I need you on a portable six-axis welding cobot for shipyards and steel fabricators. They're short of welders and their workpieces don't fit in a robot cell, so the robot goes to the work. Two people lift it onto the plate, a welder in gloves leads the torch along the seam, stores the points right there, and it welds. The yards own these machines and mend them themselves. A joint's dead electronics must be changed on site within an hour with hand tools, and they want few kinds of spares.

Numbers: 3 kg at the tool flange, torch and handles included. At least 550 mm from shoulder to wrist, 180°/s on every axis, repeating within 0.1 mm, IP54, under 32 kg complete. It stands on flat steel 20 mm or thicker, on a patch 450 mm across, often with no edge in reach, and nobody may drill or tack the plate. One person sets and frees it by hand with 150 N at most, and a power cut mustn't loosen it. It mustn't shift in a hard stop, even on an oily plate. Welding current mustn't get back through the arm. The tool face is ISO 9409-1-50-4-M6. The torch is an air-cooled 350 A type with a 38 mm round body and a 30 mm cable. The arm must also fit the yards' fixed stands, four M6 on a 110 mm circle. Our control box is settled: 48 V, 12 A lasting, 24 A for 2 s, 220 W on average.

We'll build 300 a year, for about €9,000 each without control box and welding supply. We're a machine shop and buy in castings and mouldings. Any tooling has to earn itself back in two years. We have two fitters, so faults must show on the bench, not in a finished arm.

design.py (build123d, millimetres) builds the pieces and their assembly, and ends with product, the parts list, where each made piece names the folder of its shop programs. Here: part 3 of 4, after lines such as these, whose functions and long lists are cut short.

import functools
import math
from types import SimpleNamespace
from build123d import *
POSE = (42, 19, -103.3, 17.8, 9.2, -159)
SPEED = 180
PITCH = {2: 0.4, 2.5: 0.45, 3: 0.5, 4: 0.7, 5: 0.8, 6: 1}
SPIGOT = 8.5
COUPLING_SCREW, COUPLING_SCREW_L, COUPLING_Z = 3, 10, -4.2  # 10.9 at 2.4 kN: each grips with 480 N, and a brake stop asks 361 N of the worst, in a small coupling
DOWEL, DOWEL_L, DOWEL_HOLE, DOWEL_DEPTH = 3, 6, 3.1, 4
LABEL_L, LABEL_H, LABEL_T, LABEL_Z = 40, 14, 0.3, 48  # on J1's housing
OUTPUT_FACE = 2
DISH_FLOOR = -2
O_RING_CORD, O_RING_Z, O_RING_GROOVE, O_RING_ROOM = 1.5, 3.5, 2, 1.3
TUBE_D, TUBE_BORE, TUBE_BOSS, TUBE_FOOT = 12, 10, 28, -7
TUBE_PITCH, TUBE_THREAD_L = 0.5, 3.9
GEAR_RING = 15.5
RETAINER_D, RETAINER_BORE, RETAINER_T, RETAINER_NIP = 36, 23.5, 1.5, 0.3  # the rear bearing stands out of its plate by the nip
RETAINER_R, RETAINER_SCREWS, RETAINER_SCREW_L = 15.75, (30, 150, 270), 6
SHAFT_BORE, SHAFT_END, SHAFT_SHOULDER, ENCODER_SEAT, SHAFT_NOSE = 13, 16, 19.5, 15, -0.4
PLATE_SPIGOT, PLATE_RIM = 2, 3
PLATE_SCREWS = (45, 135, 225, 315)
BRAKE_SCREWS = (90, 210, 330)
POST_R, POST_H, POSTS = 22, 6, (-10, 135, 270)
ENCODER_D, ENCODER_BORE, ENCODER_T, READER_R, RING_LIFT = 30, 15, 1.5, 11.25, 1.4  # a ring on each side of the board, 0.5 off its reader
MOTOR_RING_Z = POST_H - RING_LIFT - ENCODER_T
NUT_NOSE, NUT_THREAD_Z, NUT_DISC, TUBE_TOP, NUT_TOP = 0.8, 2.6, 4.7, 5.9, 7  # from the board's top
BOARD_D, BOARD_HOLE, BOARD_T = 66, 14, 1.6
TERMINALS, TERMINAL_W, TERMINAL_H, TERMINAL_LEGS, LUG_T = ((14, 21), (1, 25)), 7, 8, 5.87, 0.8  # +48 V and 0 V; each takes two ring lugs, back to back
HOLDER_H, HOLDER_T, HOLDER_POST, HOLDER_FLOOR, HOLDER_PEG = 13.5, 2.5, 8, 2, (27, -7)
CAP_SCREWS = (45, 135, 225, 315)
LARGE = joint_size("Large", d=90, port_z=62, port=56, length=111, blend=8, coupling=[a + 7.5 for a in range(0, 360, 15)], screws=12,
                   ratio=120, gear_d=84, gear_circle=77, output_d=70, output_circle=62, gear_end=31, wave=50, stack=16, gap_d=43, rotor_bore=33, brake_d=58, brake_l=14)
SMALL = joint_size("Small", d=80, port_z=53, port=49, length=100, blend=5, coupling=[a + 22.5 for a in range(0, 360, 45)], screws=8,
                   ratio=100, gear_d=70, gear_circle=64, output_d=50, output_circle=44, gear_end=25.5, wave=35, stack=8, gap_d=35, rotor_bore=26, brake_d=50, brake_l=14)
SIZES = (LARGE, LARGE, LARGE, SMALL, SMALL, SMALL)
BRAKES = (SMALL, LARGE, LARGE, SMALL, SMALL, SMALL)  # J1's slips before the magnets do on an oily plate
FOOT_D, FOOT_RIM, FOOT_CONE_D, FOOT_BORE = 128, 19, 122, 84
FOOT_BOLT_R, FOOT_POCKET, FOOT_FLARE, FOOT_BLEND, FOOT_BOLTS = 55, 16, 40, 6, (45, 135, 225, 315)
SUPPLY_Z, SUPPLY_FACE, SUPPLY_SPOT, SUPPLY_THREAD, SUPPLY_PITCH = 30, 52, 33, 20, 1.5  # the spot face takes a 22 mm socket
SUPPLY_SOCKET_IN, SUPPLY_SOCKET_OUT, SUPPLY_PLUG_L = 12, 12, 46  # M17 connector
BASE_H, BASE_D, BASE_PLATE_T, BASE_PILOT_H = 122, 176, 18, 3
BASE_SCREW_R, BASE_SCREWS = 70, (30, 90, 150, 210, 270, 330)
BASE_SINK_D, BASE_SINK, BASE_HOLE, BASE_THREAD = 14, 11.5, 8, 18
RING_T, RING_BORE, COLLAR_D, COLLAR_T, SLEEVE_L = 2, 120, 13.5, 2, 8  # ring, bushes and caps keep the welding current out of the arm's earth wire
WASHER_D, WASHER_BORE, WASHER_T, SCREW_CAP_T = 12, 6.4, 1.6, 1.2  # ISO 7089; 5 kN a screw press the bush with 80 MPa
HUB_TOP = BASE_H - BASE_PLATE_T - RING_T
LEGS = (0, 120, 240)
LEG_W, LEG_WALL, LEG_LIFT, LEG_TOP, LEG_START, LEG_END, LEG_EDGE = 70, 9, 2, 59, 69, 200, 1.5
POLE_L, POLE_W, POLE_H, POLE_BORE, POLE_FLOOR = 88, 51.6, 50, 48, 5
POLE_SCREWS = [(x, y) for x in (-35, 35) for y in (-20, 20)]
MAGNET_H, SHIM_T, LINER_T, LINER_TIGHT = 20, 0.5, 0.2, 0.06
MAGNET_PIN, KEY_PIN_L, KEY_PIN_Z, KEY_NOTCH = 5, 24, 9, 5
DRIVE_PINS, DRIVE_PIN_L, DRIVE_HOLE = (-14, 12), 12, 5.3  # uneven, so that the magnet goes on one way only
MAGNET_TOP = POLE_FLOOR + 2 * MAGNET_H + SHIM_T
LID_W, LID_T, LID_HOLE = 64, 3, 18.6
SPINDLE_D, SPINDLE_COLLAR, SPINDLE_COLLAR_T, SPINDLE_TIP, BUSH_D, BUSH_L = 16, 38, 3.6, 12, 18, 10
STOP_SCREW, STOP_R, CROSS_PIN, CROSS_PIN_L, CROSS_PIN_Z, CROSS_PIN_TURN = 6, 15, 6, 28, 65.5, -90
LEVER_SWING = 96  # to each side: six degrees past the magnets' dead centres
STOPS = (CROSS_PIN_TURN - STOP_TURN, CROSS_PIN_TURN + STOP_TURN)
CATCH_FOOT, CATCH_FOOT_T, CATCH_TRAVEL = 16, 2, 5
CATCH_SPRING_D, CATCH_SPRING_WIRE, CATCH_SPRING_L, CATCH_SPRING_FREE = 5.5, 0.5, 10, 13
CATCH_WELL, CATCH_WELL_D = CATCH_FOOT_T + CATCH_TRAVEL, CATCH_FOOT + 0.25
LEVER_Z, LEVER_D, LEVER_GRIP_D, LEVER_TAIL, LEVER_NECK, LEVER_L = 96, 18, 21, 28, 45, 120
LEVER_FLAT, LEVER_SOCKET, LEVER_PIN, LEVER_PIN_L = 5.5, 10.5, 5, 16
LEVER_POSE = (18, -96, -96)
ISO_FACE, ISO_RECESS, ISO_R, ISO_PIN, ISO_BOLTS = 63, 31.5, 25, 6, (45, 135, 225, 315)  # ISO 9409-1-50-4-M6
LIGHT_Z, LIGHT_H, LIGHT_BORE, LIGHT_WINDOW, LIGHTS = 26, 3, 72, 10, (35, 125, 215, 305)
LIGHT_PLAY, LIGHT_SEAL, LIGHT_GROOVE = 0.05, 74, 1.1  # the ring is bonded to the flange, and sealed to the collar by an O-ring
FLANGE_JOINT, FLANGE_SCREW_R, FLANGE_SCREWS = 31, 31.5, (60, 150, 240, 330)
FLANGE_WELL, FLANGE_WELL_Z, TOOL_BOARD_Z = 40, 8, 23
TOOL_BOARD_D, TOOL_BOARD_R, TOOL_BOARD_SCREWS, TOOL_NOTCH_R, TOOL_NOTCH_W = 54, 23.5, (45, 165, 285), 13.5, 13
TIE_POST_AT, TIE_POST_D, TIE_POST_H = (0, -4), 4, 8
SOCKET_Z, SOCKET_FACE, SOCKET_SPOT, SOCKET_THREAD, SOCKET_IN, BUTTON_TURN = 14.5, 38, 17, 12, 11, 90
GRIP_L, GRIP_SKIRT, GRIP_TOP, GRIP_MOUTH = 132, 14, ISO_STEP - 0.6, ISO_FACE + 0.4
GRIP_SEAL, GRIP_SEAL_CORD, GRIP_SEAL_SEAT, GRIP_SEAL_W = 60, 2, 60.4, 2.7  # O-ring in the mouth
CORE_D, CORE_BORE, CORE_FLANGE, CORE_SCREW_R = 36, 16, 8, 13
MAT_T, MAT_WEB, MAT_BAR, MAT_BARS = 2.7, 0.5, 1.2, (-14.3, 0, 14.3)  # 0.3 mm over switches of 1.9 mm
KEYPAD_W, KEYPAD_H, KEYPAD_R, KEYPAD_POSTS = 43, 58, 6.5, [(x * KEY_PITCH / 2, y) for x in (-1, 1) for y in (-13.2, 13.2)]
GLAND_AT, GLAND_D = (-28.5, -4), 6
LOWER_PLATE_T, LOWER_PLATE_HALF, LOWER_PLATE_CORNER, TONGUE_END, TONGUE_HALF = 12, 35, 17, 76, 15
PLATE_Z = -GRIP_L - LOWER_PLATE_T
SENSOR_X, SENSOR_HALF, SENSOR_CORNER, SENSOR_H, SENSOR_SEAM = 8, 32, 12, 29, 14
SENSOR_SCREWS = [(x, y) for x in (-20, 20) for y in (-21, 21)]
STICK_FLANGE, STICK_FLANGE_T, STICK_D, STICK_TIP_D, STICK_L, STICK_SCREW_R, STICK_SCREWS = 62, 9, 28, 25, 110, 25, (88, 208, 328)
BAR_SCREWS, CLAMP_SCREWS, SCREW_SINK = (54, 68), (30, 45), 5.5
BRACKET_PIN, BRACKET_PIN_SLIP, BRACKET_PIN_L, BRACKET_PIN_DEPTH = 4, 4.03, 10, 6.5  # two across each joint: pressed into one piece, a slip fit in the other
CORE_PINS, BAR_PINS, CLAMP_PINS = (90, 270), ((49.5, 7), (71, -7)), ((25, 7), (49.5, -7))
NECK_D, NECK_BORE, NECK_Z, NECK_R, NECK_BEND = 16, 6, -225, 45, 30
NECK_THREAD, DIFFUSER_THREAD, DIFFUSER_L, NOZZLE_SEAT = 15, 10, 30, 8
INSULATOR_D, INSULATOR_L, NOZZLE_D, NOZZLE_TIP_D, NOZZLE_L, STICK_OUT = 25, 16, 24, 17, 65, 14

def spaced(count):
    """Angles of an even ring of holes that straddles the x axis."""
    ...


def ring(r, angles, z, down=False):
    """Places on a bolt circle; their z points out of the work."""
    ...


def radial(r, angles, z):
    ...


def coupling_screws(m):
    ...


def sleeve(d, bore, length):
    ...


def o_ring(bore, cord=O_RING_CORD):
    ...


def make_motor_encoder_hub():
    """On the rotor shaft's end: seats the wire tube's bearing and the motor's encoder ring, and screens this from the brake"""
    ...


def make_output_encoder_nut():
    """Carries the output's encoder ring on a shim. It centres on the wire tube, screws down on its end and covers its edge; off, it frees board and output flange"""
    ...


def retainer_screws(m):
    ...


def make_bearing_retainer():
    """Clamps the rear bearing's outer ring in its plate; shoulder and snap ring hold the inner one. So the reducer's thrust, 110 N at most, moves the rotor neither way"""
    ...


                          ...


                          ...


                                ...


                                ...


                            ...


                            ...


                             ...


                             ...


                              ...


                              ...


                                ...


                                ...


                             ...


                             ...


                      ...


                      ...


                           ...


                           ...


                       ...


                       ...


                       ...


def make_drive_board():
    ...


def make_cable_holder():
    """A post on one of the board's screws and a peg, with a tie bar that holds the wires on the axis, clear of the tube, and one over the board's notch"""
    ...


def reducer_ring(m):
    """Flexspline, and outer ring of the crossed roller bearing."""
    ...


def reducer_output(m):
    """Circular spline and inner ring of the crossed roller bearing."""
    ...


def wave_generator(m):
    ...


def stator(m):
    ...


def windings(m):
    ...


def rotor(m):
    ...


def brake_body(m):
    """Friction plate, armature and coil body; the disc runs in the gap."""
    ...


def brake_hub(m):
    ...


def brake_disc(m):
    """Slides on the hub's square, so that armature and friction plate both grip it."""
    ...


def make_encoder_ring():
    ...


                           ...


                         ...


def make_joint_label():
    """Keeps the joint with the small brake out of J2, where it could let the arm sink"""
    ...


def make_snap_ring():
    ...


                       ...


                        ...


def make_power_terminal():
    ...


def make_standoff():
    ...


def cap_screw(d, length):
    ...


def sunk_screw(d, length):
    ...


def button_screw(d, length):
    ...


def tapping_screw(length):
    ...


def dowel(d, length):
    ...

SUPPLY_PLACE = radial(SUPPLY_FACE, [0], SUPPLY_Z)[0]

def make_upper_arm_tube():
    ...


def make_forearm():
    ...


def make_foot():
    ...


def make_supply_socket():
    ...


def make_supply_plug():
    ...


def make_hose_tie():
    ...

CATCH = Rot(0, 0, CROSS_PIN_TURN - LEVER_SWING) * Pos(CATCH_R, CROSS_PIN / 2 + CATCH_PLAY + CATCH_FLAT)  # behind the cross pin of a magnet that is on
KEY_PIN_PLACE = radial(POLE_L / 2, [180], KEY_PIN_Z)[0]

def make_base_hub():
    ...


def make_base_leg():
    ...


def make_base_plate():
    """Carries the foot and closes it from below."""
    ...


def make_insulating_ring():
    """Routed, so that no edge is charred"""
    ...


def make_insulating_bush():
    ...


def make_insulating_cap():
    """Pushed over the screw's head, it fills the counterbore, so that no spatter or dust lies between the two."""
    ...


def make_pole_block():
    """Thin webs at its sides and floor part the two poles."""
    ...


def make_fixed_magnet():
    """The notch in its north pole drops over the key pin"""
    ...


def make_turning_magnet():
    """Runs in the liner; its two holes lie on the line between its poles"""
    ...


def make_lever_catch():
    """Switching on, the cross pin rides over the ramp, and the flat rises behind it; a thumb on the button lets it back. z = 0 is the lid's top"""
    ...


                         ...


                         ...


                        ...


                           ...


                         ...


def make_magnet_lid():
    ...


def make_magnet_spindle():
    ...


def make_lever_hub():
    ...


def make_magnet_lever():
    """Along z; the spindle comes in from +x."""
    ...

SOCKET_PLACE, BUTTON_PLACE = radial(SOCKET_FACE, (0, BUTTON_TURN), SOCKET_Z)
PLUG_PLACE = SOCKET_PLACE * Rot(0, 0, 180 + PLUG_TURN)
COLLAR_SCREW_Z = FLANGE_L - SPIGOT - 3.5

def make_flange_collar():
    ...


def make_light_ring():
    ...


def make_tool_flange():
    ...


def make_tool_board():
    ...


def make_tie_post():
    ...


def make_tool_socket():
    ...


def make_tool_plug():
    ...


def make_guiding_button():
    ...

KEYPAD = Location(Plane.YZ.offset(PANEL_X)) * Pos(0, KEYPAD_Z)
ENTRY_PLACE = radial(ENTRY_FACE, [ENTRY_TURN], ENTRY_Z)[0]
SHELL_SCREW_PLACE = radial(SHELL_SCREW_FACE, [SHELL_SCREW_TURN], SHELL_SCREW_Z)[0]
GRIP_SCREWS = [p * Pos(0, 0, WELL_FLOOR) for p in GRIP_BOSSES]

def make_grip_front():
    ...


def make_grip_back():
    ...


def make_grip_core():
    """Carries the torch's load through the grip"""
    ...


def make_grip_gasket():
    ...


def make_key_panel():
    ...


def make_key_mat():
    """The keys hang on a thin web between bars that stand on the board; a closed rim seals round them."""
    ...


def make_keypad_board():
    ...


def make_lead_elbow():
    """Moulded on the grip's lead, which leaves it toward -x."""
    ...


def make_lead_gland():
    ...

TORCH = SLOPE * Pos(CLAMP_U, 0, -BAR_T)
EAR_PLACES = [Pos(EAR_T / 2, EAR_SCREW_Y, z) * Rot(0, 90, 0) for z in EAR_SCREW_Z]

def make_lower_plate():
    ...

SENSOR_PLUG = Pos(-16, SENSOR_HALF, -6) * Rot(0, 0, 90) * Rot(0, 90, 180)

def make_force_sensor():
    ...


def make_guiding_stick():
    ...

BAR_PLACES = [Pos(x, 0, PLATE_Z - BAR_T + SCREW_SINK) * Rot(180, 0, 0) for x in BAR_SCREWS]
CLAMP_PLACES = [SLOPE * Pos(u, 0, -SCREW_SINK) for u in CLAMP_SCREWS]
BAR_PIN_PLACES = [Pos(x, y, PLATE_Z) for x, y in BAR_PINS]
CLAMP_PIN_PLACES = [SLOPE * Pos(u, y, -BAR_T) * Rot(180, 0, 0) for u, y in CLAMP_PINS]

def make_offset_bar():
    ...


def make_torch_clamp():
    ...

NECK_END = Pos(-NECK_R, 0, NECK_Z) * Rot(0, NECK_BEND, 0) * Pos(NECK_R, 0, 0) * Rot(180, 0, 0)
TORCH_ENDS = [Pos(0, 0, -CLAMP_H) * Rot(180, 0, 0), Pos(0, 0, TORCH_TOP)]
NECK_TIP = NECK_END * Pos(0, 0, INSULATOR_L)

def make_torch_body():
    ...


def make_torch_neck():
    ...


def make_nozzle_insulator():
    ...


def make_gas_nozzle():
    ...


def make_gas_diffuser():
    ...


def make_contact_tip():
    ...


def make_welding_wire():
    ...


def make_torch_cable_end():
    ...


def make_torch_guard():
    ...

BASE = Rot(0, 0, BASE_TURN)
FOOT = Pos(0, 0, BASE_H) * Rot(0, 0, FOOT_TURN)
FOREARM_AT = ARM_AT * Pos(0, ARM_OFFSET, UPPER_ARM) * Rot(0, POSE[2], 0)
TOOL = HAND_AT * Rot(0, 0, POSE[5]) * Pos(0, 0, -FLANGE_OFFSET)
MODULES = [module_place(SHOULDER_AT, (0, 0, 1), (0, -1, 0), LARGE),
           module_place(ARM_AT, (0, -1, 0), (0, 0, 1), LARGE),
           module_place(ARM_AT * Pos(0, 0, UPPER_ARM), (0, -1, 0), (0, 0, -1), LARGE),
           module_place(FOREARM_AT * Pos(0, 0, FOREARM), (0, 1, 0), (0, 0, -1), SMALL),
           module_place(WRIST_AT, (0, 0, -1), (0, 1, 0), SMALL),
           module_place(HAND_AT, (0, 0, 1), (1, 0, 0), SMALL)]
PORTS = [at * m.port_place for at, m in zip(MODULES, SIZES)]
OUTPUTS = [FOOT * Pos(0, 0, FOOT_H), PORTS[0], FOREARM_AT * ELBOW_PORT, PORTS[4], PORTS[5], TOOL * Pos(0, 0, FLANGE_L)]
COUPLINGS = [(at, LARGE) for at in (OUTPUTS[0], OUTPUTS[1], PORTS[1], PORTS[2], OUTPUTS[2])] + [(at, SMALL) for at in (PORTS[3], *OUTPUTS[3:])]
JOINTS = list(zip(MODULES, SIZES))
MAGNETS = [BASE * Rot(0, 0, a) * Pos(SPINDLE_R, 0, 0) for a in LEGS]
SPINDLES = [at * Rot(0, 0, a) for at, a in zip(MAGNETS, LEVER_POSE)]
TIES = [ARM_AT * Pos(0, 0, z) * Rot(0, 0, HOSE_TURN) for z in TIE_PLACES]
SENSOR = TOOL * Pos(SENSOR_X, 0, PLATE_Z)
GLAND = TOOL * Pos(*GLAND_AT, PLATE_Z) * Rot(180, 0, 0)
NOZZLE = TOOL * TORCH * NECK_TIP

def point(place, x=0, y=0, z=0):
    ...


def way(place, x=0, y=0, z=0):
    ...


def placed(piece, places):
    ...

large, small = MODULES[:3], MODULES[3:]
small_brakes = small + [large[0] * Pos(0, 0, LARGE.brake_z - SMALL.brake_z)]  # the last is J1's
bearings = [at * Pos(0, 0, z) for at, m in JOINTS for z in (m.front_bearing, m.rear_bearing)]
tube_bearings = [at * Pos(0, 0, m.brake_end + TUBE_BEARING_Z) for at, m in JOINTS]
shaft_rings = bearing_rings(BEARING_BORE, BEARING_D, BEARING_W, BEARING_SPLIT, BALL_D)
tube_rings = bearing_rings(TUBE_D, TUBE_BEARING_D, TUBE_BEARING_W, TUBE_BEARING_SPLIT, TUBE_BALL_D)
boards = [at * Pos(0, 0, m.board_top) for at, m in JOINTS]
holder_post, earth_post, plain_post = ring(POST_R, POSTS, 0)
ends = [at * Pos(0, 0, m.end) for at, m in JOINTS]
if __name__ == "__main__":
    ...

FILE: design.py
    base_screws = [BASE * p for p in ring(BASE_SCREW_R, BASE_SCREWS, BASE_H - BASE_SINK + COLLAR_T + WASHER_T)]
    assembly = Compound(children=[
        BASE * make_base_hub(),  # Base hub-1
        *placed(make_base_leg(), [BASE * Rot(0, 0, a) for a in LEGS]),  # Base leg
        BASE * Pos(0, 0, HUB_TOP) * make_insulating_ring(),  # Insulating ring-1
        BASE * make_base_plate(),  # Base plate-1
        *placed(make_insulating_bush(), [BASE * p for p in ring(BASE_SCREW_R, BASE_SCREWS, BASE_H - BASE_SINK)]),  # Insulating bush
        *placed(sleeve(WASHER_D, WASHER_BORE, WASHER_T), [p * Pos(0, 0, -WASHER_T) for p in base_screws]),  # Base plate washer
        *placed(cap_screw(6, 25), base_screws),  # Base plate screw
        *placed(make_insulating_cap(), base_screws),  # Insulating cap
        *placed(make_pole_block(), MAGNETS),  # Pole block
        *placed(dowel(MAGNET_PIN, KEY_PIN_L), [at * KEY_PIN_PLACE * Pos(0, 0, -KEY_PIN_L) for at in MAGNETS]),  # Key pin
        *placed(make_fixed_magnet(), [at * Pos(0, 0, POLE_FLOOR) for at in MAGNETS]),  # Fixed magnet
        *placed(make_magnet_shim(), [at * Pos(0, 0, POLE_FLOOR + MAGNET_H) for at in MAGNETS]),  # Magnet shim
        *placed(make_magnet_liner(), [at * Pos(0, 0, POLE_FLOOR + MAGNET_H) for at in MAGNETS]),  # Magnet liner
        *placed(make_turning_magnet(), [at * Pos(0, 0, MAGNET_TOP) for at in SPINDLES]),  # Turning magnet
        *placed(make_magnet_spindle(), SPINDLES),  # Magnet spindle
        *placed(dowel(MAGNET_PIN, DRIVE_PIN_L), [at * Pos(x, 0, MAGNET_TOP + SPINDLE_COLLAR_T - DRIVE_PIN_L) for at in SPINDLES for x in DRIVE_PINS]),  # Drive pin
        *placed(make_spindle_washer(), [at * Pos(0, 0, MAGNET_TOP + SPINDLE_COLLAR_T) for at in MAGNETS]),  # Spindle wave washer
        *placed(make_spindle_bush(), [at * Pos(0, 0, POLE_H) for at in MAGNETS]),  # Spindle bush
        *placed(make_catch_spring(), [at * CATCH * Pos(0, 0, LEG_TOP - CATCH_WELL) for at in MAGNETS]),  # Catch spring
        *placed(make_lever_catch(), [at * CATCH * Pos(0, 0, LEG_TOP + LID_T) for at in MAGNETS]),  # Lever catch
        *placed(make_magnet_lid(), [at * Pos(0, 0, LEG_TOP) for at in MAGNETS]),  # Magnet lid
        *placed(button_screw(5, 20), [at * Pos(x, y, LEG_TOP + LID_T) for at in MAGNETS for x, y in POLE_SCREWS]),  # Lid screw
        *placed(cap_screw(STOP_SCREW, 12), [at * p for at in MAGNETS for p in ring(STOP_R, STOPS, LEG_TOP + LID_T)]),  # Stop screw
        *placed(dowel(CROSS_PIN, CROSS_PIN_L), [at * radial(1 - SPINDLE_D / 2, [CROSS_PIN_TURN], CROSS_PIN_Z)[0] for at in SPINDLES]),  # Cross pin
        *placed(make_lever_hub(), SPINDLES),  # Lever hub
        *placed(make_magnet_lever(), [at * Pos(0, 0, LEVER_Z) * Rot(0, 90, 0) for at in SPINDLES]),  # Magnet lever
        *placed(dowel(LEVER_PIN, LEVER_PIN_L), [at * radial(-LEVER_PIN_L / 2, [90], LEVER_Z)[0] for at in SPINDLES]),  # Lever pin
        FOOT * make_foot(),  # Foot-1
        *placed(sleeve(WASHER_D, WASHER_BORE, WASHER_T), [FOOT * p for p in ring(FOOT_BOLT_R, FOOT_BOLTS, FOOT_RIM)]),  # Foot washer
        *placed(cap_screw(6, 35), [FOOT * p for p in ring(FOOT_BOLT_R, FOOT_BOLTS, FOOT_RIM + WASHER_T)]),  # Foot bolt
        FOOT * SUPPLY_PLACE * make_supply_socket(),  # Supply socket-1
        FOOT * SUPPLY_PLACE * make_supply_plug(),  # Supply plug-1
        *placed(make_large_housing(), large),  # Large housing
        large[0] * Pos(0, 0, LABEL_Z) * make_joint_label(),  # Joint label-1
        *placed(make_small_housing(), small),  # Small housing
        *placed(make_large_output_flange(), OUTPUTS[:3]),  # Large output flange
        *placed(make_small_output_flange(), OUTPUTS[3:]),  # Small output flange
        *placed(make_large_wire_tube(), OUTPUTS[:3]),  # Large wire tube
        *placed(make_small_wire_tube(), OUTPUTS[3:]),  # Small wire tube
        *placed(o_ring(2 * LARGE.rim), [at * Pos(0, 0, O_RING_Z) for at in OUTPUTS[:3]]),  # Large O-ring
        *placed(o_ring(2 * SMALL.rim), [at * Pos(0, 0, O_RING_Z) for at in OUTPUTS[3:]]),  # Small O-ring
        *placed(reducer_ring(LARGE), large),  # Large reducer flexspline
        *placed(reducer_ring(SMALL), small),  # Small reducer flexspline
        *placed(reducer_output(LARGE), OUTPUTS[:3]),  # Large reducer output
        *placed(reducer_output(SMALL), OUTPUTS[3:]),  # Small reducer output
        *placed(wave_generator(LARGE), large),  # Large wave generator
        *placed(wave_generator(SMALL), small),  # Small wave generator
        *placed(cap_screw(3, 25), [at * p for at, m in JOINTS for p in ring(m.gear_screw_r, spaced(m.screws), m.gear_end - GEAR_RING, True)]),  # Reducer screw
        *placed(cap_screw(3, 10), [at * p for at, m in zip(OUTPUTS, SIZES) for p in ring(m.output_screw_r, m.output_screws, DISH_FLOOR, True)]),  # Output screw
        *placed(make_large_motor_case(), large),  # Large motor case
        *placed(make_small_motor_case(), small),  # Small motor case
        *placed(stator(LARGE), large),  # Large stator
        *placed(stator(SMALL), small),  # Small stator
        *placed(windings(LARGE), large),  # Large windings
        *placed(windings(SMALL), small),  # Small windings
        *placed(rotor(LARGE), large),  # Large rotor
        *placed(rotor(SMALL), small),  # Small rotor
        *placed(make_large_rotor_shaft(), large),  # Large rotor shaft
        *placed(make_small_rotor_shaft(), small),  # Small rotor shaft
        *placed(make_shaft_seal(), [at * Pos(0, 0, m.seal_z) for at, m in JOINTS]),  # Shaft seal
        *placed(shaft_rings[0], bearings),  # Bearing inner ring
        *placed(shaft_rings[1], bearings),  # Bearing outer ring
        *placed(make_bearing_retainer(), [at * Pos(0, 0, m.rear_bearing - RETAINER_T) for at, m in JOINTS]),  # Bearing retainer
        *placed(cap_screw(2, RETAINER_SCREW_L), [at * p for at, m in JOINTS for p in retainer_screws(m)]),  # Retainer screw
        *placed(make_snap_ring(), [at * Pos(0, 0, m.snap_z) for at, m in JOINTS]),  # Snap ring
        *placed(make_output_seal(), [at * Pos(0, 0, OUTPUT_FACE) * Rot(180, 0, 0) for at in OUTPUTS]),  # Output seal
        *placed(tube_rings[0], tube_bearings),  # Tube bearing inner ring
        *placed(tube_rings[1], tube_bearings),  # Tube bearing outer ring
        *placed(make_preload_washer(), [at * Pos(0, 0, m.washer_z) for at, m in JOINTS]),  # Preload wave washer

        *placed(make_large_bearing_plate(), large),  # Large bearing plate
        *placed(make_small_bearing_plate(), small),  # Small bearing plate
        *placed(cap_screw(2, 8), [at * p for at, m in JOINTS for p in ring(m.plate_screw_r, PLATE_SCREWS, m.case_end + PLATE_RIM)]),  # Bearing plate screw
        *placed(brake_body(LARGE), large[1:]),  # Large brake
        *placed(brake_body(SMALL), small_brakes),  # Small brake
        *placed(brake_disc(LARGE), large[1:]),  # Large brake disc
        *placed(brake_disc(SMALL), small_brakes),  # Small brake disc
        *placed(brake_hub(LARGE), large[1:]),  # Large brake hub
        *placed(brake_hub(SMALL), small_brakes),  # Small brake hub
        *placed(cap_screw(2.5, 20), [at * p for (at, m), brake in zip(JOINTS, BRAKES) for p in ring(brake.brake_screw_r, BRAKE_SCREWS, m.brake_end)]),  # Brake screw
        *placed(make_motor_encoder_hub(), [at * Pos(0, 0, m.brake_end) for at, m in JOINTS]),  # Motor encoder hub
        *placed(make_encoder_ring(), [at * Pos(0, 0, m.brake_end + MOTOR_RING_Z) for at, m in JOINTS]),  # Motor encoder ring
        *placed(make_encoder_ring(), [at * Pos(0, 0, m.board_top + RING_LIFT) for at, m in zip(OUTPUTS, SIZES)]),  # Output encoder ring
        *placed(make_encoder_shim(), [at * Pos(0, 0, m.hub_end) for at, m in JOINTS]),  # Motor encoder shim
        *placed(make_encoder_shim(), [at * Pos(0, 0, m.board_top + RING_LIFT + ENCODER_T) for at, m in zip(OUTPUTS, SIZES)]),  # Output encoder shim
        *placed(make_output_encoder_nut(), [at * Pos(0, 0, m.board_top) for at, m in zip(OUTPUTS, SIZES)]),  # Output encoder nut
        *placed(make_standoff(), [at * p for at, m in JOINTS for p in ring(POST_R, POSTS, m.brake_end)] + [at * earth_post for at in boards]),  # Standoff
        *placed(make_drive_board(), [at * Pos(0, 0, m.board_z) for at, m in JOINTS]),  # Drive board
        *placed(make_power_terminal(), [at * Pos(x, y) for at in boards for x, y in TERMINALS]),  # Power terminal
        *placed(button_screw(3, 6), [at * Pos(x, y, TERMINAL_H + 2 * LUG_T) for at in boards for x, y in TERMINALS]),  # Terminal screw
        *placed(make_cable_holder(), boards),  # Cable holder
        *placed(cap_screw(2.5, 8), [at * holder_post * Pos(0, 0, HOLDER_FLOOR) for at in boards]),  # Holder screw
        *placed(cap_screw(2.5, 6), [at * p for at in boards for p in (earth_post * Pos(0, 0, POST_H + 2 * LUG_T), plain_post)]),  # Board screw
        *placed(make_large_cap_gasket(), ends[:3]),  # Large cap gasket
        *placed(make_small_cap_gasket(), ends[3:]),  # Small cap gasket
        *placed(make_large_cap(), ends[:3]),  # Large cap
        *placed(make_small_cap(), ends[3:]),  # Small cap
        *placed(make_large_cap_ring(), ends[:3]),  # Large cap ring
        *placed(make_small_cap_ring(), ends[3:]),  # Small cap ring
        *placed(sunk_screw(2, 8), [at * p for at, m in JOINTS for p in ring(m.cap_screw_r, CAP_SCREWS, m.length)]),  # Cap screw
        *placed(sunk_screw(COUPLING_SCREW, COUPLING_SCREW_L), [at * p for at, m in COUPLINGS for p in coupling_screws(m)]),  # Coupling screw
        *placed(dowel(DOWEL, DOWEL_L), [at * Pos(0, m.dowel_r, -SPIGOT - DOWEL_L / 2) for at, m in COUPLINGS]),  # Coupling dowel
        *placed(make_large_band(), [COUPLINGS[k][0] for k in (0, 1, 2, 4)]),  # Large band
        PORTS[2] * make_elbow_band(),  # Elbow band-1
        *placed(make_small_band(), [at for at, _ in COUPLINGS[5:8]]),  # Small band
        OUTPUTS[5] * make_small_band(),  # Flange band-1
        PORTS[1] * make_upper_arm_tube(),  # Upper arm tube-1
        FOREARM_AT * make_forearm(),  # Forearm-1
        *placed(make_hose_tie(), TIES),  # Hose tie
        TOOL * make_flange_collar(),  # Flange collar-1
        TOOL * make_light_ring(),  # Light ring-1
        TOOL * Pos(0, 0, LIGHT_Z + LIGHT_H + (LIGHT_GROOVE - LIGHT_PLAY) / 2) * o_ring(LIGHT_SEAL),  # Collar O-ring-1
        TOOL * make_tool_flange(),  # Tool flange-1
        *placed(cap_screw(3, 12), [TOOL * p for p in ring(FLANGE_SCREW_R, FLANGE_SCREWS, COLLAR_SCREW_Z)]),  # Collar screw
        TOOL * Pos(0, 0, TOOL_BOARD_Z) * make_tool_board(),  # Tool board-1
        TOOL * Pos(*TIE_POST_AT, TOOL_BOARD_Z + BOARD_T) * make_tie_post(),  # Tie post-1
        *placed(cap_screw(2.5, 6), [TOOL * p for p in ring(TOOL_BOARD_R, TOOL_BOARD_SCREWS, TOOL_BOARD_Z + BOARD_T)]),  # Board screw
        TOOL * SOCKET_PLACE * make_tool_socket(),  # Tool socket-1
        TOOL * PLUG_PLACE * make_tool_plug(),  # Tool plug-1
        TOOL * BUTTON_PLACE * make_guiding_button(),  # Guiding button-1
        TOOL * make_grip_core(),  # Grip core-1
        TOOL * Pos(0, 0, -GRIP_SEAL_W / 2) * o_ring(GRIP_SEAL, GRIP_SEAL_CORD),  # Grip O-ring-1
        TOOL * Pos(0, 0, -GRIP_L) * make_grip_gasket(),  # Grip gasket-1
        TOOL * Pos(-ISO_R, 0, -7) * dowel(ISO_PIN, 12),  # Flange dowel-1
        *placed(cap_screw(6, 16), [TOOL * p for p in ring(ISO_R, ISO_BOLTS, -CORE_FLANGE, True)]),  # Flange screw
        TOOL * make_grip_front(),  # Grip front-1
        TOOL * make_grip_back(),  # Grip back-1
        *placed(tapping_screw(9.5), [TOOL * p for p in GRIP_SCREWS]),  # Grip screw
        TOOL * SHELL_SCREW_PLACE * button_screw(5, 20),  # Shell screw-1
        TOOL * KEYPAD * make_key_panel(),  # Key panel-1
        TOOL * KEYPAD * make_key_mat(),  # Key mat-1
        TOOL * KEYPAD * Pos(0, 0, -MAT_T - BOARD_T) * make_keypad_board(),  # Keypad board-1
        *placed(tapping_screw(6.5), [TOOL * KEYPAD * Pos(x, y, -MAT_T - BOARD_T) * Rot(180, 0, 0) for x, y in KEYPAD_POSTS]),  # Keypad screw
        TOOL * ENTRY_PLACE * make_lead_elbow(),  # Lead elbow-1
        TOOL * Pos(0, 0, PLATE_Z) * make_lower_plate(),  # Lower plate-1
        *placed(cap_screw(5, 16), [TOOL * p for p in ring(CORE_SCREW_R, ISO_BOLTS, PLATE_Z + SCREW_SINK, True) + BAR_PLACES + CLAMP_PLACES]),  # Bracket screw
        *placed(dowel(BRACKET_PIN, BRACKET_PIN_L), [TOOL * p * Pos(0, 0, -BRACKET_PIN_L / 2) for p in ring(CORE_SCREW_R, CORE_PINS, -GRIP_L) + BAR_PIN_PLACES + CLAMP_PIN_PLACES]),  # Bracket dowel
        GLAND * make_lead_gland(),  # Lead gland-1
        SENSOR * make_force_sensor(),  # Force sensor-1
        SENSOR * SENSOR_PLUG * make_lead_elbow(),  # Sensor plug-1
        *placed(cap_screw(4, 30), [SENSOR * Pos(x, y, 7 - SENSOR_H) * Rot(180, 0, 0) for x, y in SENSOR_SCREWS]),  # Sensor screw
        SENSOR * Pos(0, 0, -SENSOR_H) * make_guiding_stick(),  # Guiding stick-1
        *placed(cap_screw(4, 16), [SENSOR * p for p in ring(STICK_SCREW_R, STICK_SCREWS, -SENSOR_H - STICK_FLANGE_T, True)]),  # Stick screw
        TOOL * make_offset_bar(),  # Offset bar-1
        TOOL * TORCH * make_torch_clamp(),  # Torch clamp-1
        *placed(cap_screw(4, 16), [TOOL * TORCH * p for p in EAR_PLACES]),  # Clamp screw
        TOOL * TORCH * make_torch_body(),  # Torch body-1
        TOOL * TORCH * make_torch_neck(),  # Torch neck-1
        TOOL * TORCH * make_torch_cable_end(),  # Torch cable end-1
        TOOL * TORCH * make_torch_guard(),  # Torch guard-1
        TOOL * TORCH * NECK_END * make_nozzle_insulator(),  # Nozzle insulator-1
        NOZZLE * make_gas_nozzle(),  # Gas nozzle-1
        NOZZLE * make_gas_diffuser(),  # Gas diffuser-1
        NOZZLE * make_contact_tip(),  # Contact tip-1
        NOZZLE * make_welding_wire(),  # Welding wire-1
    ])

    # ---- Pieces
    # The A356 castings are treated to T6 before they are machined
    # Metric screws go in with medium thread lock, those through plastics with a nylon patch instead
    WHITE, BLACK, SILVER, ALU = "#f1f0ee paint", "#18181a paint", "aluminium", "aluminium 6061-T6"
    pieces = {}

    def made(name, material, finish, folder=None, **more):
        pieces[name] = {"folder": folder or name.lower().replace(" ", "_"), "material": material, "finish": finish, **more}

    def bought(name, what, material=None, finish=None, grams=None, **more):
        pieces[name] = {"bought": what, **{k: v for k, v in dict(material=material, finish=finish, grams=grams).items() if v}, **more}

    def threads(places, d, depth, male=False, pitch=None):
        return [{"male": male, "d": d, "pitch": pitch or PITCH[d], "from": point(p), "to": point(p, z=-depth)} for p in places]

    made("Base hub", "aluminium A356", BLACK)
    made("Base leg", ALU, BLACK)
    made("Insulating ring", "phenolic laminate", "#18181a plastic")
    made("Base plate", ALU, "#242426 paint")
    made("Pole block", "mild steel S235", "grey steel")
    made("Magnet lid", "mild steel S235", "blackened steel")
    made("Magnet spindle", "stainless steel 303", "blackened steel")  # not magnetic, so that its collar takes no flux
    made("Lever catch", "stainless steel 303", "stainless steel")
    made("Catch spring", "spring steel", "bright steel")
    made("Lever hub", "free-cutting steel 11SMnPb30", "blackened steel")
    made("Magnet lever", "free-cutting steel 11SMnPb30", "blackened steel")
    made("Foot", ALU, WHITE)
    made("Upper arm tube", ALU, WHITE)
    made("Forearm", "aluminium A356", WHITE)
    made("Elbow band", "silicone", "#8b8b90 rubber")
    made("Flange band", "silicone", "#c4c5c8 rubber", "small_band")
    made("Motor encoder hub", "free-cutting steel 11SMnPb30", "blackened steel")
    made("Output encoder nut", ALU, SILVER, threads=threads([Pos(0, 0, TUBE_TOP)], TUBE_D, TUBE_TOP - NUT_THREAD_Z, pitch=TUBE_PITCH))
    made("Bearing retainer", "stainless steel 304", "stainless steel")  # not magnetic, as it lies beside the rotor
    made("Drive board", "FR4", "green plastic")
    made("Cable holder", "PA6", "white plastic")
    made("Flange collar", ALU, SILVER)
    made("Light ring", "PC", "#bfe0ff plastic")
    made("Tool flange", ALU, SILVER)
    made("Tool board", "FR4", "green plastic")
    made("Grip core", ALU, SILVER)
    made("Grip front", "PC-ABS", "#232325 plastic")
    made("Grip back", "PC-ABS", "#232325 plastic")
    made("Grip gasket", "foam", "black rubber")  # closed-cell EPDM with an adhesive back
    made("Key panel", "PA12", "#232325 plastic")
    made("Key mat", "silicone", "#dcdcdc rubber")
    made("Keypad board", "FR4", "green plastic")
    made("Lower plate", ALU, SILVER)
    made("Guiding stick", "acetal (POM)", "#e4dcc6 plastic")
    made("Offset bar", ALU, SILVER)
    made("Torch clamp", ALU, SILVER)
    for m, size, gear_nm, gear_g, motor_nm, motor_g, brake_nm, brake_g in ((LARGE, 20, 52, (335, 345, 85), 0.8, (140, 70, 75), 1.2, (205, 15, 5)), (SMALL, 14, 10, (250, 160, 40), 0.25, (52, 42, 32), 0.5, (130, 10, 5))):
        n = m.name
        made(f"{n} housing", "aluminium A356", WHITE)
        made(f"{n} output flange", "aluminium 7075-T6", SILVER)
        made(f"{n} wire tube", "stainless steel 304", "stainless steel", threads=threads([Pos(0, 0, m.board_top + TUBE_TOP)], TUBE_D, TUBE_THREAD_L, True, TUBE_PITCH))
        made(f"{n} motor case", ALU, SILVER)
        made(f"{n} rotor shaft", "steel C45", "bright steel")
        made(f"{n} bearing plate", ALU, SILVER)
        made(f"{n} cap gasket", "foam", "black rubber")  # closed-cell EPDM with an adhesive back
        made(f"{n} cap", "PC-ABS", "#f1f0ee plastic")
        made(f"{n} cap ring", "PC-ABS", "#e8481c plastic")
        made(f"{n} band", "silicone", "#f1f0ee rubber")
        gear = f"strain wave reducer, hollow unit {size}, {m.ratio} to 1, {gear_nm} N m, high-torque type with crossed roller bearing, ring {m.gear_d}"
        bought(f"{n} reducer flexspline", gear, "alloy steel", "grey steel", gear_g[0])
        bought(f"{n} reducer output", gear, "bearing steel", "bright steel", gear_g[1], threads=threads(ring(m.output_screw_r, m.output_screws, OUTPUT_FACE, True), 3, 7))
        bought(f"{n} wave generator", gear, "alloy steel", "bright steel", gear_g[2])
        motor = f"frameless torque motor {2 * m.stator_r:g} x {m.stack}, bore {m.rotor_bore}, {motor_nm} N m, 48 V"
        bought(f"{n} stator", motor, "electrical steel", "grey steel", motor_g[0])
        bought(f"{n} windings", motor, "copper", "copper", motor_g[1])
        bought(f"{n} rotor", motor, "steel and NdFeB", "nickel", motor_g[2])
        brake = f"spring-applied brake {brake_nm} N m, 48 V, 5 W, bore {SHAFT_END} H6, {m.brake_d} x {m.brake_l}"
        bought(f"{n} brake", brake, "steel", "zinc steel", brake_g[0], threads=threads(ring(POST_R, POSTS, m.brake_end), 2.5, 7))
        bought(f"{n} brake disc", brake, "steel", "grey steel", brake_g[1])
        bought(f"{n} brake hub", brake, "steel", "blackened steel", brake_g[2])
        bought(f"{n} O-ring", f"ORING {m.gear_d}x{O_RING_CORD}")  # stands still in the housing, unstretched
    bought("Hose tie", "cable tie 4.8 x 370, nylon, 220 N", "PA66", "black plastic", 2.5, flexible=True)
    bought("Shaft seal", "rotary shaft seal 17 x 23 x 3, type G, nbr", "rubber NBR", "black rubber", 1.3)
    bought("Joint label", "self-adhesive label 40 x 14 x 0.3, anodised aluminium, printed J1 ONLY", "aluminium", "#f2c200 paint", 0.5)
    bought("Output seal", "rotary shaft seal 16 x 22 x 3, type G, nbr", "rubber NBR", "black rubber", 1.3)
    bought("Collar O-ring", f"ORING {LIGHT_SEAL}x{O_RING_CORD}")
    bought("Grip O-ring", f"ORING {GRIP_SEAL}x{GRIP_SEAL_CORD}")
    bought("Snap ring", "snap ring for shafts SW 17, groove 16.4 x 1.3", "spring steel", "blackened steel", 0.9)
    for name in ("Motor encoder shim", "Output encoder shim"):
        bought(name, "shim ring 15 x 21 x 0.5, steel, DIN 988", "steel", "bright steel", 0.67)
    for name, grams in (("Tube bearing inner ring", 1.1), ("Tube bearing outer ring", 2)):
        bought(name, "deep groove ball bearing 6701-ZZ, 12 x 18 x 4", "bearing steel", "bright steel", grams)
    bought("Bearing inner ring", "BEARING 6803")
    bought("Bearing outer ring", "BEARING 6803")
    bought("Preload wave washer", "wave spring washer for bearing 6000, 25.6 x 21.4 x 0.3, 40 N", "spring steel", "bright steel", 0.37, flexible=True)
    for name in ("Motor encoder ring", "Output encoder ring"):
        bought(name, "magnetic encoder ring 30, bore 15, absolute, nonius tracks of 32 and 31 pole pairs", "steel and ferrite", "blackened steel", 4)
    bought("Power terminal", "solder-in screw terminal M3, 7 x 7 x 8, 50 A", "brass, tin plated", "nickel", 2.8, threads=threads([Pos(0, 0, TERMINAL_H)], 3, TERMINAL_H))
    bought("Tie post", "solder-in post 4 x 8", "brass, tin plated", "nickel", 0.9)
    bought("Standoff", "male-female hexagon standoff M2.5 x 6 + 6, 5 across flats, brass", "brass", "brass", 1.1, threads=threads([Location()], 2.5, 6, True) + threads([Pos(0, 0, POST_H)], 2.5, 5))
    bought("Fixed magnet", "disc magnet 47.8 x 20 with key notch, magnetised across, neodymium N52", "NdFeB", "nickel", 267)
    bought("Turning magnet", "disc magnet 47.4 x 20 with two holes, magnetised across, neodymium N52", "NdFeB", "nickel", 261)
    bought("Magnet liner", "wrapped bearing foil 47.6 x 48 x 22, bronze with a PTFE face", "bronze", "bronze", 5.5)
    bought("Magnet shim", "PTFE washer 20 x 47 x 0.5", "PTFE", "white plastic", 1.5)
    bought("Spindle wave washer", "wave spring washer 17 x 24 x 0.25, for 17 mm shaft, 30 N", "spring steel", "bright steel", 0.43, flexible=True)
    bought("Spindle bush", "wrapped plain bush 16 x 18 x 10", "bronze", "bronze", 4.4)
    bought("Cross pin", "hardened dowel pin 6 m6 x 28, steel, ISO 8734", "hardened steel", "bright steel", 6.2)
    bought("Lever pin", "hardened dowel pin 5 m6 x 16, steel, ISO 8734", "hardened steel", "bright steel", 2.5)
    bought("Insulating bush", "flanged insulating bush for M6, 7.9 x 8, flange 13.5 x 2", "glass fibre laminate", "black plastic", 0.7)
    bought("Insulating cap", "push-on cap for an M6 socket head, 14 x 7, silicone", "silicone", "#a8a8ac rubber", 0.7)
    bought("Supply socket", "circular connector M17, 8 pins, panel, 63 V, 14 A, with leads", "brass, nickel plated", "nickel", 35, threads=threads([Location()], SUPPLY_THREAD, SUPPLY_SOCKET_IN, True, SUPPLY_PITCH))
    bought("Supply plug", "circular cable plug M17, 8 pins, push-pull, 63 V, 14 A", "brass and PA66", "black plastic", 45)
    bought("Tool socket", "circular connector M12 A, 8 pins, screw-in, 30 V, 2 A, with leads", "brass, nickel plated", "nickel", 12,
           threads=threads([Location()], SOCKET_THREAD, SOCKET_IN, True, 1) + threads([Pos(0, 0, 7)], 12, 6, False, 1))
    bought("Tool plug", "moulded cable plug M12 A, 8 pins, angled, 30 V, 2 A", "PUR and brass", "black plastic", 14, threads=threads([Pos(0, 0, 7)], 12, 6, True, 1))
    bought("Guiding button", "screw-in push button 12 mm, momentary, short body, 2 A, with leads", "stainless steel 304", "stainless steel", 6, threads=threads([Location()], SOCKET_THREAD, SOCKET_IN, True, 1))
    bought("Lead elbow", "moulded right-angle strain relief for 4.5 mm cable", "TPU", "black rubber", 1.5)
    bought("Sensor plug", "miniature push-pull plug, 4 pins, angled", "brass, nickel plated", "nickel", 4)
    bought("Lead gland", "miniature cable gland M6 for 3.2 mm cable", "brass, nickel plated", "nickel", 3, threads=threads([Location()], GLAND_D, LOWER_PLATE_T, True))
    bought("Force sensor", "six-axis force sensor 64 x 29, 200 N, 24 V, RS-485", "aluminium", SILVER, 240, threads=threads(ring(STICK_SCREW_R, STICK_SCREWS, -SENSOR_H, True), 4, 9))
    bought("Torch body", "body of an air-cooled MIG machine torch, 350 A", "PA6-GF30 and brass", "#151517 plastic", 240, threads=threads(TORCH_ENDS, NECK_D, NECK_THREAD, pitch=1))
    bought("Torch neck", "MIG swan neck, long, 30 degrees, 350 A", "copper alloy", "#6e4a26 paint", 210,
           threads=threads([TORCH_ENDS[0], NECK_TIP], NECK_D, NECK_THREAD - 1, True, 1) + threads([NECK_TIP], DIFFUSER_THREAD, NOZZLE_SEAT + 1, pitch=1))
    bought("Torch cable end", "front end of a coaxial MIG power cable, 350 A", "copper and neoprene", "#2c2c2e rubber", 130, threads=threads(TORCH_ENDS[1:], NECK_D, NECK_THREAD - 1, True, 1))
    bought("Torch guard", "coiled kink guard for a MIG power cable", "spring steel", "blackened steel", 90)
    bought("Nozzle insulator", "MIG nozzle insulator", "glass fibre laminate", "#cfc59a plastic", 10, threads=threads([Pos(0, 0, INSULATOR_L + NOZZLE_SEAT)], NECK_D, 21, pitch=1))
    bought("Gas nozzle", "conical MIG gas nozzle, push-on, bore 14", "copper", "#452a28 paint", 60)
    bought("Gas diffuser", "MIG tip holder with gas diffuser", "brass", "brass", 20, threads=threads([Location()], DIFFUSER_THREAD, NOZZLE_SEAT, True, 1) + threads([Pos(0, 0, DIFFUSER_L)], NECK_BORE, 10))
    bought("Contact tip", "MIG contact tip M6 for 1.2 mm wire", "CuCrZr", "copper", 12, threads=threads([Pos(0, 0, DIFFUSER_L)], NECK_BORE, 8, True))
    bought("Welding wire", "end of the filler wire ER70S-6, 1.2 mm", "steel", "grey steel", 0.5, prop=True)
    for name, what in {"Base plate screw": "ISO4762 M6x25", "Lid screw": "ISO7380 M5x20", "Stop screw": "ISO4762 M6x12", "Grip screw": "TAPPING 2.2x9.5",
                       "Reducer screw": "ISO4762 M3x25", "Output screw": "ISO4762 M3x10", "Bearing plate screw": "ISO4762 M2x8", "Brake screw": "ISO4762 M2.5x20",
                       "Holder screw": "ISO4762 M2.5x8", "Board screw": "ISO4762 M2.5x6", "Cap screw": "ISO10642 M2x8", "Coupling screw": "ISO10642 M3x10", "Coupling dowel": "ISO2338 3x6",
                       "Collar screw": "ISO4762 M3x12", "Flange dowel": "ISO2338 6x12", "Flange screw": "ISO4762 M6x16", "Keypad screw": "TAPPING 2.2x6.5",
                       "Bracket screw": "ISO4762 M5x16", "Sensor screw": "ISO4762 M4x30", "Bracket dowel": "ISO2338 4x10", "Key pin": "ISO2338 5x24", "Drive pin": "ISO2338 5x12",
                       "Base plate washer": "ISO7089 M6", "Terminal screw": "ISO7380 M3x6", "Retainer screw": "ISO4762 M2x6"}.items():
        bought(name, what)
    for name, what in {"Foot bolt": "ISO4762 M6x35", "Foot washer": "ISO7089 M6", "Shell screw": "ISO7380 M5x20", "Stick screw": "ISO4762 M4x16", "Clamp screw": "ISO4762 M4x16"}.items():
        bought(name, what, finish="blackened steel")

    # ---- Bodies, joints, joins and order
    def some(name, count, before=0):
        return [f"{name}-{before + k + 1}" for k in range(count)]

    def put(copies, place=Location(), z=1, travel=40, x=0, y=0):
        return {"put": [copies] if isinstance(copies, str) else copies, "from": way(place, x, y, z), "travel": travel}

    def group(name, *steps):
        return {"group": name, "steps": list(steps)}

    def brake_copy(j, name="brake"):
        return f"{BRAKES[j].name} {name}-{(4, 1, 2, 1, 2, 3)[j]}"

    LINKS = ("base", "shoulder", "upper arm", "forearm", "wrist 1", "wrist 2", "flange")
    AXES = ("J1 base", "J2 shoulder", "J3 elbow", "J4 wrist 1", "J5 wrist 2", "J6 flange")
    HOUSING_ON, OUTPUT_ON, COUPLING_ON = (1, 2, 2, 3, 4, 5), (0, 1, 3, 4, 5, 6), (0, 1, 2, 2, 3, 3, 4, 5, 6)
    TRAVEL = (175, 175, 150, 175, 175, 175)  # to each side of the axis's middle
    OFF_MIDDLE = (0, -POSE[1], -POSE[2], POSE[3], 90 - POSE[4], 0)  # the pose, about each module's own z
    BANDS = some("Large band", 3) + ["Elbow band-1", "Large band-4"] + some("Small band", 3) + ["Flange band-1"]
    bodies = {link: [] for link in LINKS}
    joins, joints, couples, drives, stops, springs, modules, lugging, closing = ([] for _ in range(9))

    for j, (at, m) in enumerate(JOINTS):
        own = lambda name: f"{m.name} {name}-{j % 3 + 1}"
        each = lambda name, count=1: some(name, count, j * count)
        gear_screws, output_screws = (some(name, m.screws, sum(s.screws for s in SIZES[:j])) for name in ("Reducer screw", "Output screw"))
        inner, outer, pin = each("Bearing inner ring", 2), each("Bearing outer ring", 2), f"Coupling dowel-{(1, 2, 5, 7, 8, 9)[j]}"
        axis, spin, earth_stud = AXES[j], f"J{j + 1} rotor", f"Standoff-{len(POSTS) * len(JOINTS) + j + 1}"
        hub, nut, seal, tube_inner, tube_outer = (f"{name}-{j + 1}" for name in ("Motor encoder hub", "Output encoder nut", "Output seal", "Tube bearing inner ring", "Tube bearing outer ring"))
        bodies[LINKS[HOUSING_ON[j]]] += [*map(own, ("housing", "O-ring", "reducer flexspline", "motor case", "stator", "windings", "bearing plate", "cap gasket", "cap", "cap ring")), brake_copy(j), *gear_screws, *outer,
                                         *each("Shaft seal"), *each("Preload wave washer"), *each("Bearing plate screw", 4), *each("Brake screw", 3), *each("Standoff", 3), *each("Drive board"),
                                         *each("Cable holder"), *each("Holder screw"), *each("Board screw", 2), *each("Cap screw", 4), *each("Power terminal", 2), *each("Terminal screw", 2), earth_stud,
                                         *each("Bearing retainer"), *each("Retainer screw", 3)]
        bodies[LINKS[OUTPUT_ON[j]]] += [*map(own, ("output flange", "wire tube", "reducer output")), *output_screws, *each("Output encoder ring"), *each("Output encoder shim"), nut, seal, tube_inner]
        bodies[spin] = [*map(own, ("rotor shaft", "rotor", "wave generator")), brake_copy(j, "brake disc"), brake_copy(j, "brake hub"), *inner, *each("Snap ring"), *each("Motor encoder ring"), *each("Motor encoder shim"), hub, tube_outer]
        joints += [{"name": axis, "type": "hinge", "on": LINKS[j], "moves": LINKS[j + 1], "at": point(at), "axis": way(at, z=1), "range": [round(side * TRAVEL[j] - OFF_MIDDLE[j], 1) for side in (-1, 1)]},
                   {"name": spin, "type": "hinge", "on": LINKS[HOUSING_ON[j]], "moves": spin, "at": point(at, z=m.stack_z), "axis": way(at, z=1)}]
        turns = m.ratio + 1  # the flexspline is held and the circular spline turns
        couples.append({"follows": spin, "drive": axis, "ratio": -turns if j < 2 else turns, "between": [own("wave generator"), own("reducer flexspline" if j < 2 else "reducer output")], "unit": True})
        drives.append({"joint": axis, "by": [own("stator"), own("rotor")], "rated": 64 if m is LARGE else 14, "peak": 110 if m is LARGE else 36, "speed": SPEED, "brake": True})
        joins += [[own("stator"), own("motor case"), "glue"], [own("rotor"), own("rotor shaft"), "glue"], [own("wire tube"), own("output flange"), "press"],
                  [*each("Motor encoder ring"), hub, "glue"], [*each("Output encoder ring"), nut, "glue"], [*each("Shaft seal"), own("motor case"), "press"], [seal, own("output flange"), "press"],
                  [pin, own("output flange"), "press"], [tube_outer, hub, "press"], *([name, own("rotor shaft"), "press"] for name in (*inner, own("wave generator"), brake_copy(j, "brake hub"), hub)),
                  *([name, *each("Drive board"), "solder"] for name in each("Power terminal", 2)), [own("cap gasket"), own("cap"), "glue"]]
        modules.append([
            group(f"{axis} fixed bearing", put(own("bearing plate"), at), put([inner[1], outer[1]], at, -1), put(each("Bearing retainer"), at, -1), put(each("Retainer screw", 3), at)),
            group(f"{axis} rotor", put(own("rotor shaft"), at), put(own("rotor"), at, 1, 60), put([inner[0], outer[0]], at, -1), put(f"@{axis} fixed bearing", at), {"put": each("Snap ring"), "in_place": "opened"}),
            group(f"{axis} motor encoder", put(hub, at), put([tube_inner, tube_outer], at), put(each("Motor encoder ring"), at)),
            group(f"{axis} drive", put(own("motor case"), at), put([own("stator"), own("windings")], at), put(each("Preload wave washer"), at), put(f"@{axis} rotor", at, 1, 70),
                  put(each("Bearing plate screw", 4), at), put(each("Shaft seal"), at, -1), put([brake_copy(j), brake_copy(j, "brake disc"), brake_copy(j, "brake hub")], at),
                  put(each("Brake screw", 3), at), put(each("Standoff", 3), at), put(each("Motor encoder shim"), at), put(f"@{axis} motor encoder", at),
                  put([own("reducer flexspline"), own("reducer output"), own("wave generator")], at, -1)),
            group(f"{axis} output", put(own("output flange"), at), put(seal, at), put(own("wire tube"), at), put(pin, at, -1)),
            group(f"{axis} board", put(each("Drive board"), at), put(each("Power terminal", 2), at)),
            group(f"{axis} output encoder", put(nut, at), put(each("Output encoder shim"), at, -1), put(each("Output encoder ring"), at, -1)),
            group(axis, put(own("housing"), at), put(f"@{axis} drive", at, -1, 100), put(gear_screws, at, -1, 50), {"put": [own("O-ring")], "in_place": "opened"},
                  put(f"@{axis} output", at, -1, 110), put(output_screws, at, -1), put(f"@{axis} board", at), put([earth_stud, each("Board screw", 2)[1]], at),
                  put(f"@{axis} output encoder", at), put(each("Cable holder"), at), put(each("Holder screw"), at),
                  *([put("Joint label-1", at, 0, x=-1)] * (j == 0)))])
        lugging.append(put(each("Terminal screw", 2) + each("Board screw", 2)[:1], at))
        closing += [group(f"{axis} cap", put(own("cap"), at), put(own("cap gasket"), at, -1)), put(f"@{axis} cap", at, 1, 10), put(own("cap ring"), at, 1, 10), put(each("Cap screw", 4), at, 1, 15)]

    screwing = []
    for k, (at, m) in enumerate(COUPLINGS):
        names = some("Coupling screw", len(m.coupling), sum(len(s.coupling) for _, s in COUPLINGS[:k]))
        bodies[LINKS[COUPLING_ON[k]]] += [*names, f"Coupling dowel-{k + 1}", BANDS[k]]
        screwing.append([put(name, at * p, 1, 12) for name, p in zip(names, coupling_screws(m))] + [{"put": [BANDS[k]], "in_place": "opened"}])  # stretched over the new link

    torch_copies = [f"{name}-1" for name in ("Torch body", "Torch cable end", "Torch guard", "Torch neck", "Nozzle insulator", "Gas diffuser", "Contact tip", "Gas nozzle", "Welding wire")]
    bodies["base"].insert(0, "Base hub-1")
    bodies["shoulder"] += ["Joint label-1"]
    bodies["upper arm"] += ["Upper arm tube-1", *some("Hose tie", 2)]
    bodies["forearm"] += ["Forearm-1"]
    bodies["flange"] += [f"{name}-1" for name in ("Flange collar", "Light ring", "Tool flange", "Tool board", "Tool socket", "Tool plug", "Guiding button", "Grip core", "Flange dowel", "Grip front", "Grip back", "Shell screw",
                                                  "Key panel", "Key mat", "Keypad board", "Lead elbow", "Lower plate", "Lead gland", "Force sensor", "Sensor plug", "Guiding stick", "Offset bar", "Torch clamp", "Tie post",
                                                  "Collar O-ring", "Grip O-ring", "Grip gasket")]
    bodies["flange"] += [*some("Collar screw", 4), *some("Board screw", 3, 12), *some("Flange screw", 4), *some("Keypad screw", 4), *some("Grip screw", 4), *some("Bracket screw", 8), *some("Sensor screw", 4),
                         *some("Stick screw", 3), *some("Clamp screw", 2), *some("Bracket dowel", 6), *torch_copies]
    joins += [["Coupling dowel-3", "Upper arm tube-1", "press"], ["Coupling dowel-4", "Upper arm tube-1", "press"], ["Coupling dowel-6", "Forearm-1", "press"], ["Flange dowel-1", "Grip core-1", "press"],
              ["Joint label-1", "Large housing-1", "glue"], ["Light ring-1", "Tool flange-1", "glue"], ["Key panel-1", "Grip front-1", "glue"], ["Lead elbow-1", "Grip back-1", "glue"], ["Tie post-1", "Tool board-1", "solder"],
              ["Grip gasket-1", "Lower plate-1", "glue"], ["Torch clamp-1", "Torch body-1", "clamp"], *([tie, "Upper arm tube-1", "tie"] for tie in some("Hose tie", 2))]
    joins += [[pin, piece, "press"] for k, piece in enumerate(("Grip core-1", "Lower plate-1", "Torch clamp-1")) for pin in some("Bracket dowel", 2, 2 * k)]
    # The two plugs latch in their sockets and the nozzle holds by a spring ring; all three pull off by hand
    joins += [["Sensor plug-1", "Force sensor-1", "press"], ["Supply plug-1", "Supply socket-1", "press"], ["Gas nozzle-1", "Nozzle insulator-1", "press"]]

    order = [{"put": ["Base hub-1"]}] + [put(f"Base leg-{k + 1}", at, 0, x=1) for k, at in enumerate(MAGNETS)] + [put(some("Spindle bush", 3))]
    for k, (at, turned, pose) in enumerate(zip(MAGNETS, SPINDLES, LEVER_POSE)):
        own = lambda name: f"{name}-{k + 1}"
        lever, catch, heads, pins = f"magnet lever {k + 1}", f"lever catch {k + 1}", some("Stop screw", 2, 2 * k), some("Drive pin", 2, 2 * k)
        bodies[lever] = [*map(own, ("Magnet spindle", "Turning magnet", "Magnet lever", "Lever hub", "Cross pin", "Lever pin")), *pins]
        bodies[catch] = [own("Lever catch")]
        joints += [{"name": lever, "type": "hinge", "on": "base", "moves": lever, "at": point(at, z=LEG_TOP), "axis": [0, 0, 1], "range": [-LEVER_SWING - pose, LEVER_SWING - pose],
                    "after": {catch: -CATCH_TRAVEL}, "holds_by": [own("Lever catch"), own("Cross pin")] if pose == -LEVER_SWING else "hand"},
                   {"name": catch, "type": "slide", "on": "base", "moves": catch, "at": point(at * CATCH, z=LEG_TOP), "axis": [0, 0, 1], "range": [-CATCH_TRAVEL, 0]}]
        springs.append({"copy": own("Catch spring"), "from": ["base", point(at * CATCH, z=LEG_TOP - CATCH_WELL)], "to": [catch, point(at * CATCH, z=LEG_TOP - CATCH_WELL + CATCH_SPRING_L)]})
        stops += [{"joint": catch, "at": end, "between": [own("Lever catch"), own(name)]} for end, name in ((0, "Magnet lid"), (-CATCH_TRAVEL, "Base leg"))]
        stops += [{"joint": lever, "at": side * LEVER_SWING - pose, "between": [own("Cross pin"), head]} for side, head in zip((-1, 1), heads)]
        joins += [[own("Base leg"), "Base hub-1", "weld"], [own("Spindle bush"), own("Base leg"), "press"], [own("Fixed magnet"), own("Pole block"), "glue"], [own("Cross pin"), own("Magnet spindle"), "press"],
                  [own("Lever pin"), own("Magnet lever"), "press"], [own("Lever pin"), own("Magnet spindle"), "press"], [own("Key pin"), own("Pole block"), "press"],
                  [own("Magnet liner"), own("Pole block"), "press"], *([pin, own("Magnet spindle"), "press"] for pin in pins)]
        order += [group(f"spindle {k + 1}", put(own("Magnet spindle")), put(pins, z=-1)),
                  group(f"magnet {k + 1}", put(own("Pole block")), put(own("Key pin"), at * KEY_PIN_PLACE), *(put(own(name), travel=70) for name in ("Fixed magnet", "Magnet liner", "Magnet shim", "Turning magnet")),
                        put(f"@spindle {k + 1}"), put(own("Spindle wave washer"), travel=70)),
                  put(f"@magnet {k + 1}", z=-1, travel=110), put(own("Catch spring")), put(own("Lever catch")), put(own("Magnet lid"), travel=50), put(some("Lid screw", 4, 4 * k)), put(heads),
                  put(own("Cross pin"), turned * Rot(0, 0, CROSS_PIN_TURN), 0, 20, x=1), put(own("Lever hub")), put(own("Magnet lever"), travel=20), put(own("Lever pin"), turned, 0, 20, y=1)]
    joins += [[cap, screw, "press"] for cap, screw in zip(some("Insulating cap", 6), some("Base plate screw", 6))]

    order += [put("Insulating ring-1"), put("Base plate-1"), put(some("Insulating bush", 6)), put(some("Base plate washer", 6)), put(some("Base plate screw", 6)), put(some("Insulating cap", 6)),
              put("Foot-1"), put(some("Foot washer", 4), travel=80), put(some("Foot bolt", 4), travel=80), put("Supply socket-1", FOOT * SUPPLY_PLACE),
              *modules[0], put("@" + AXES[0], MODULES[0]), *screwing[0], lugging[0],
              *modules[1], put("@" + AXES[1], MODULES[1]), *screwing[1], lugging[1],
              group("upper arm", put("Upper arm tube-1"), put("Coupling dowel-3", PORTS[1], -1), put("Coupling dowel-4", PORTS[2], -1)), put("@upper arm", PORTS[1]), *screwing[2],
              *modules[2], put("@" + AXES[2], PORTS[2], -1), *screwing[3], lugging[2],
              put("Forearm-1", MODULES[2], -1), *screwing[4], put("Coupling dowel-6", PORTS[3], -1),
              *modules[3], put("@" + AXES[3], PORTS[3], -1), *screwing[5], lugging[3],
              *modules[4], put("@" + AXES[4], MODULES[3], -1), *screwing[6], lugging[4],
              *modules[5], put("@" + AXES[5], MODULES[4], -1), *screwing[7], lugging[5],
              group("tool board", put("Tool board-1"), put("Tie post-1", TOOL)),
              group("tool flange", put("Tool flange-1"), put("Tool socket-1", TOOL * SOCKET_PLACE), put("Guiding button-1", TOOL * BUTTON_PLACE), put("@tool board", TOOL),
                    put(some("Board screw", 3, 12), TOOL), put("Light ring-1", TOOL), put("Collar O-ring-1", TOOL), put("Flange collar-1", TOOL), put(some("Collar screw", 4), TOOL)),
              put("@tool flange", TOOL, -1), *screwing[8], *closing,
              group("grip core", put("Grip core-1"), put("Flange dowel-1", TOOL), put(some("Bracket dowel", 2), TOOL, -1), {"put": ["Grip O-ring-1"], "in_place": "opened"}),
              put("@grip core", TOOL, -1), put(some("Flange screw", 4), TOOL, -1),
              put("Grip back-1", TOOL, 0, 50, x=-1), put("Shell screw-1", TOOL * SHELL_SCREW_PLACE), put("Lead elbow-1", TOOL * ENTRY_PLACE),
              group("lower plate", put("Lower plate-1"), put(some("Bracket dowel", 2, 2), TOOL, -1), put("Grip gasket-1", TOOL)), put("@lower plate", TOOL, -1), put("Lead gland-1", TOOL, -1),
              group("keypad", put("Grip front-1"), put("Key panel-1", TOOL * KEYPAD), *(put(copies, TOOL * KEYPAD, -1) for copies in ("Key mat-1", "Keypad board-1", some("Keypad screw", 4)))),
              put("@keypad", TOOL * KEYPAD, 1, 50), put(some("Grip screw", 4), TOOL * KEYPAD, -1), put(some("Bracket screw", 4), TOOL, -1),  # these draw the plate up its dowels, and squeeze the gasket
              put("Force sensor-1", TOOL, -1), put(some("Sensor screw", 4), TOOL, -1), put("Sensor plug-1", SENSOR * SENSOR_PLUG), put("Guiding stick-1", TOOL, -1), put(some("Stick screw", 3), TOOL, -1),
              put("Offset bar-1", TOOL, -1), put(some("Bracket screw", 2, 4), TOOL, -1),
              group("torch clamp", put("Torch clamp-1"), put(some("Bracket dowel", 2, 4), TOOL * TORCH)), put("@torch clamp", TOOL * TORCH, -1), put(some("Bracket screw", 2, 6), TOOL * TORCH),
              put("Torch body-1", TOOL * TORCH, 1, 50), put(some("Clamp screw", 2), TOOL * TORCH, 0, x=1), put("Torch cable end-1", TOOL * TORCH), {"put": ["Torch guard-1"], "along": "Torch cable end-1"},
              put("Torch neck-1", TOOL * TORCH, -1), *(put(name, NOZZLE, 1, 70) for name in torch_copies[4:]),
              put("Tool plug-1", TOOL * SOCKET_PLACE), put("Supply plug-1", FOOT * SUPPLY_PLACE), {"put": some("Hose tie", 2), "in_place": "tied"}]
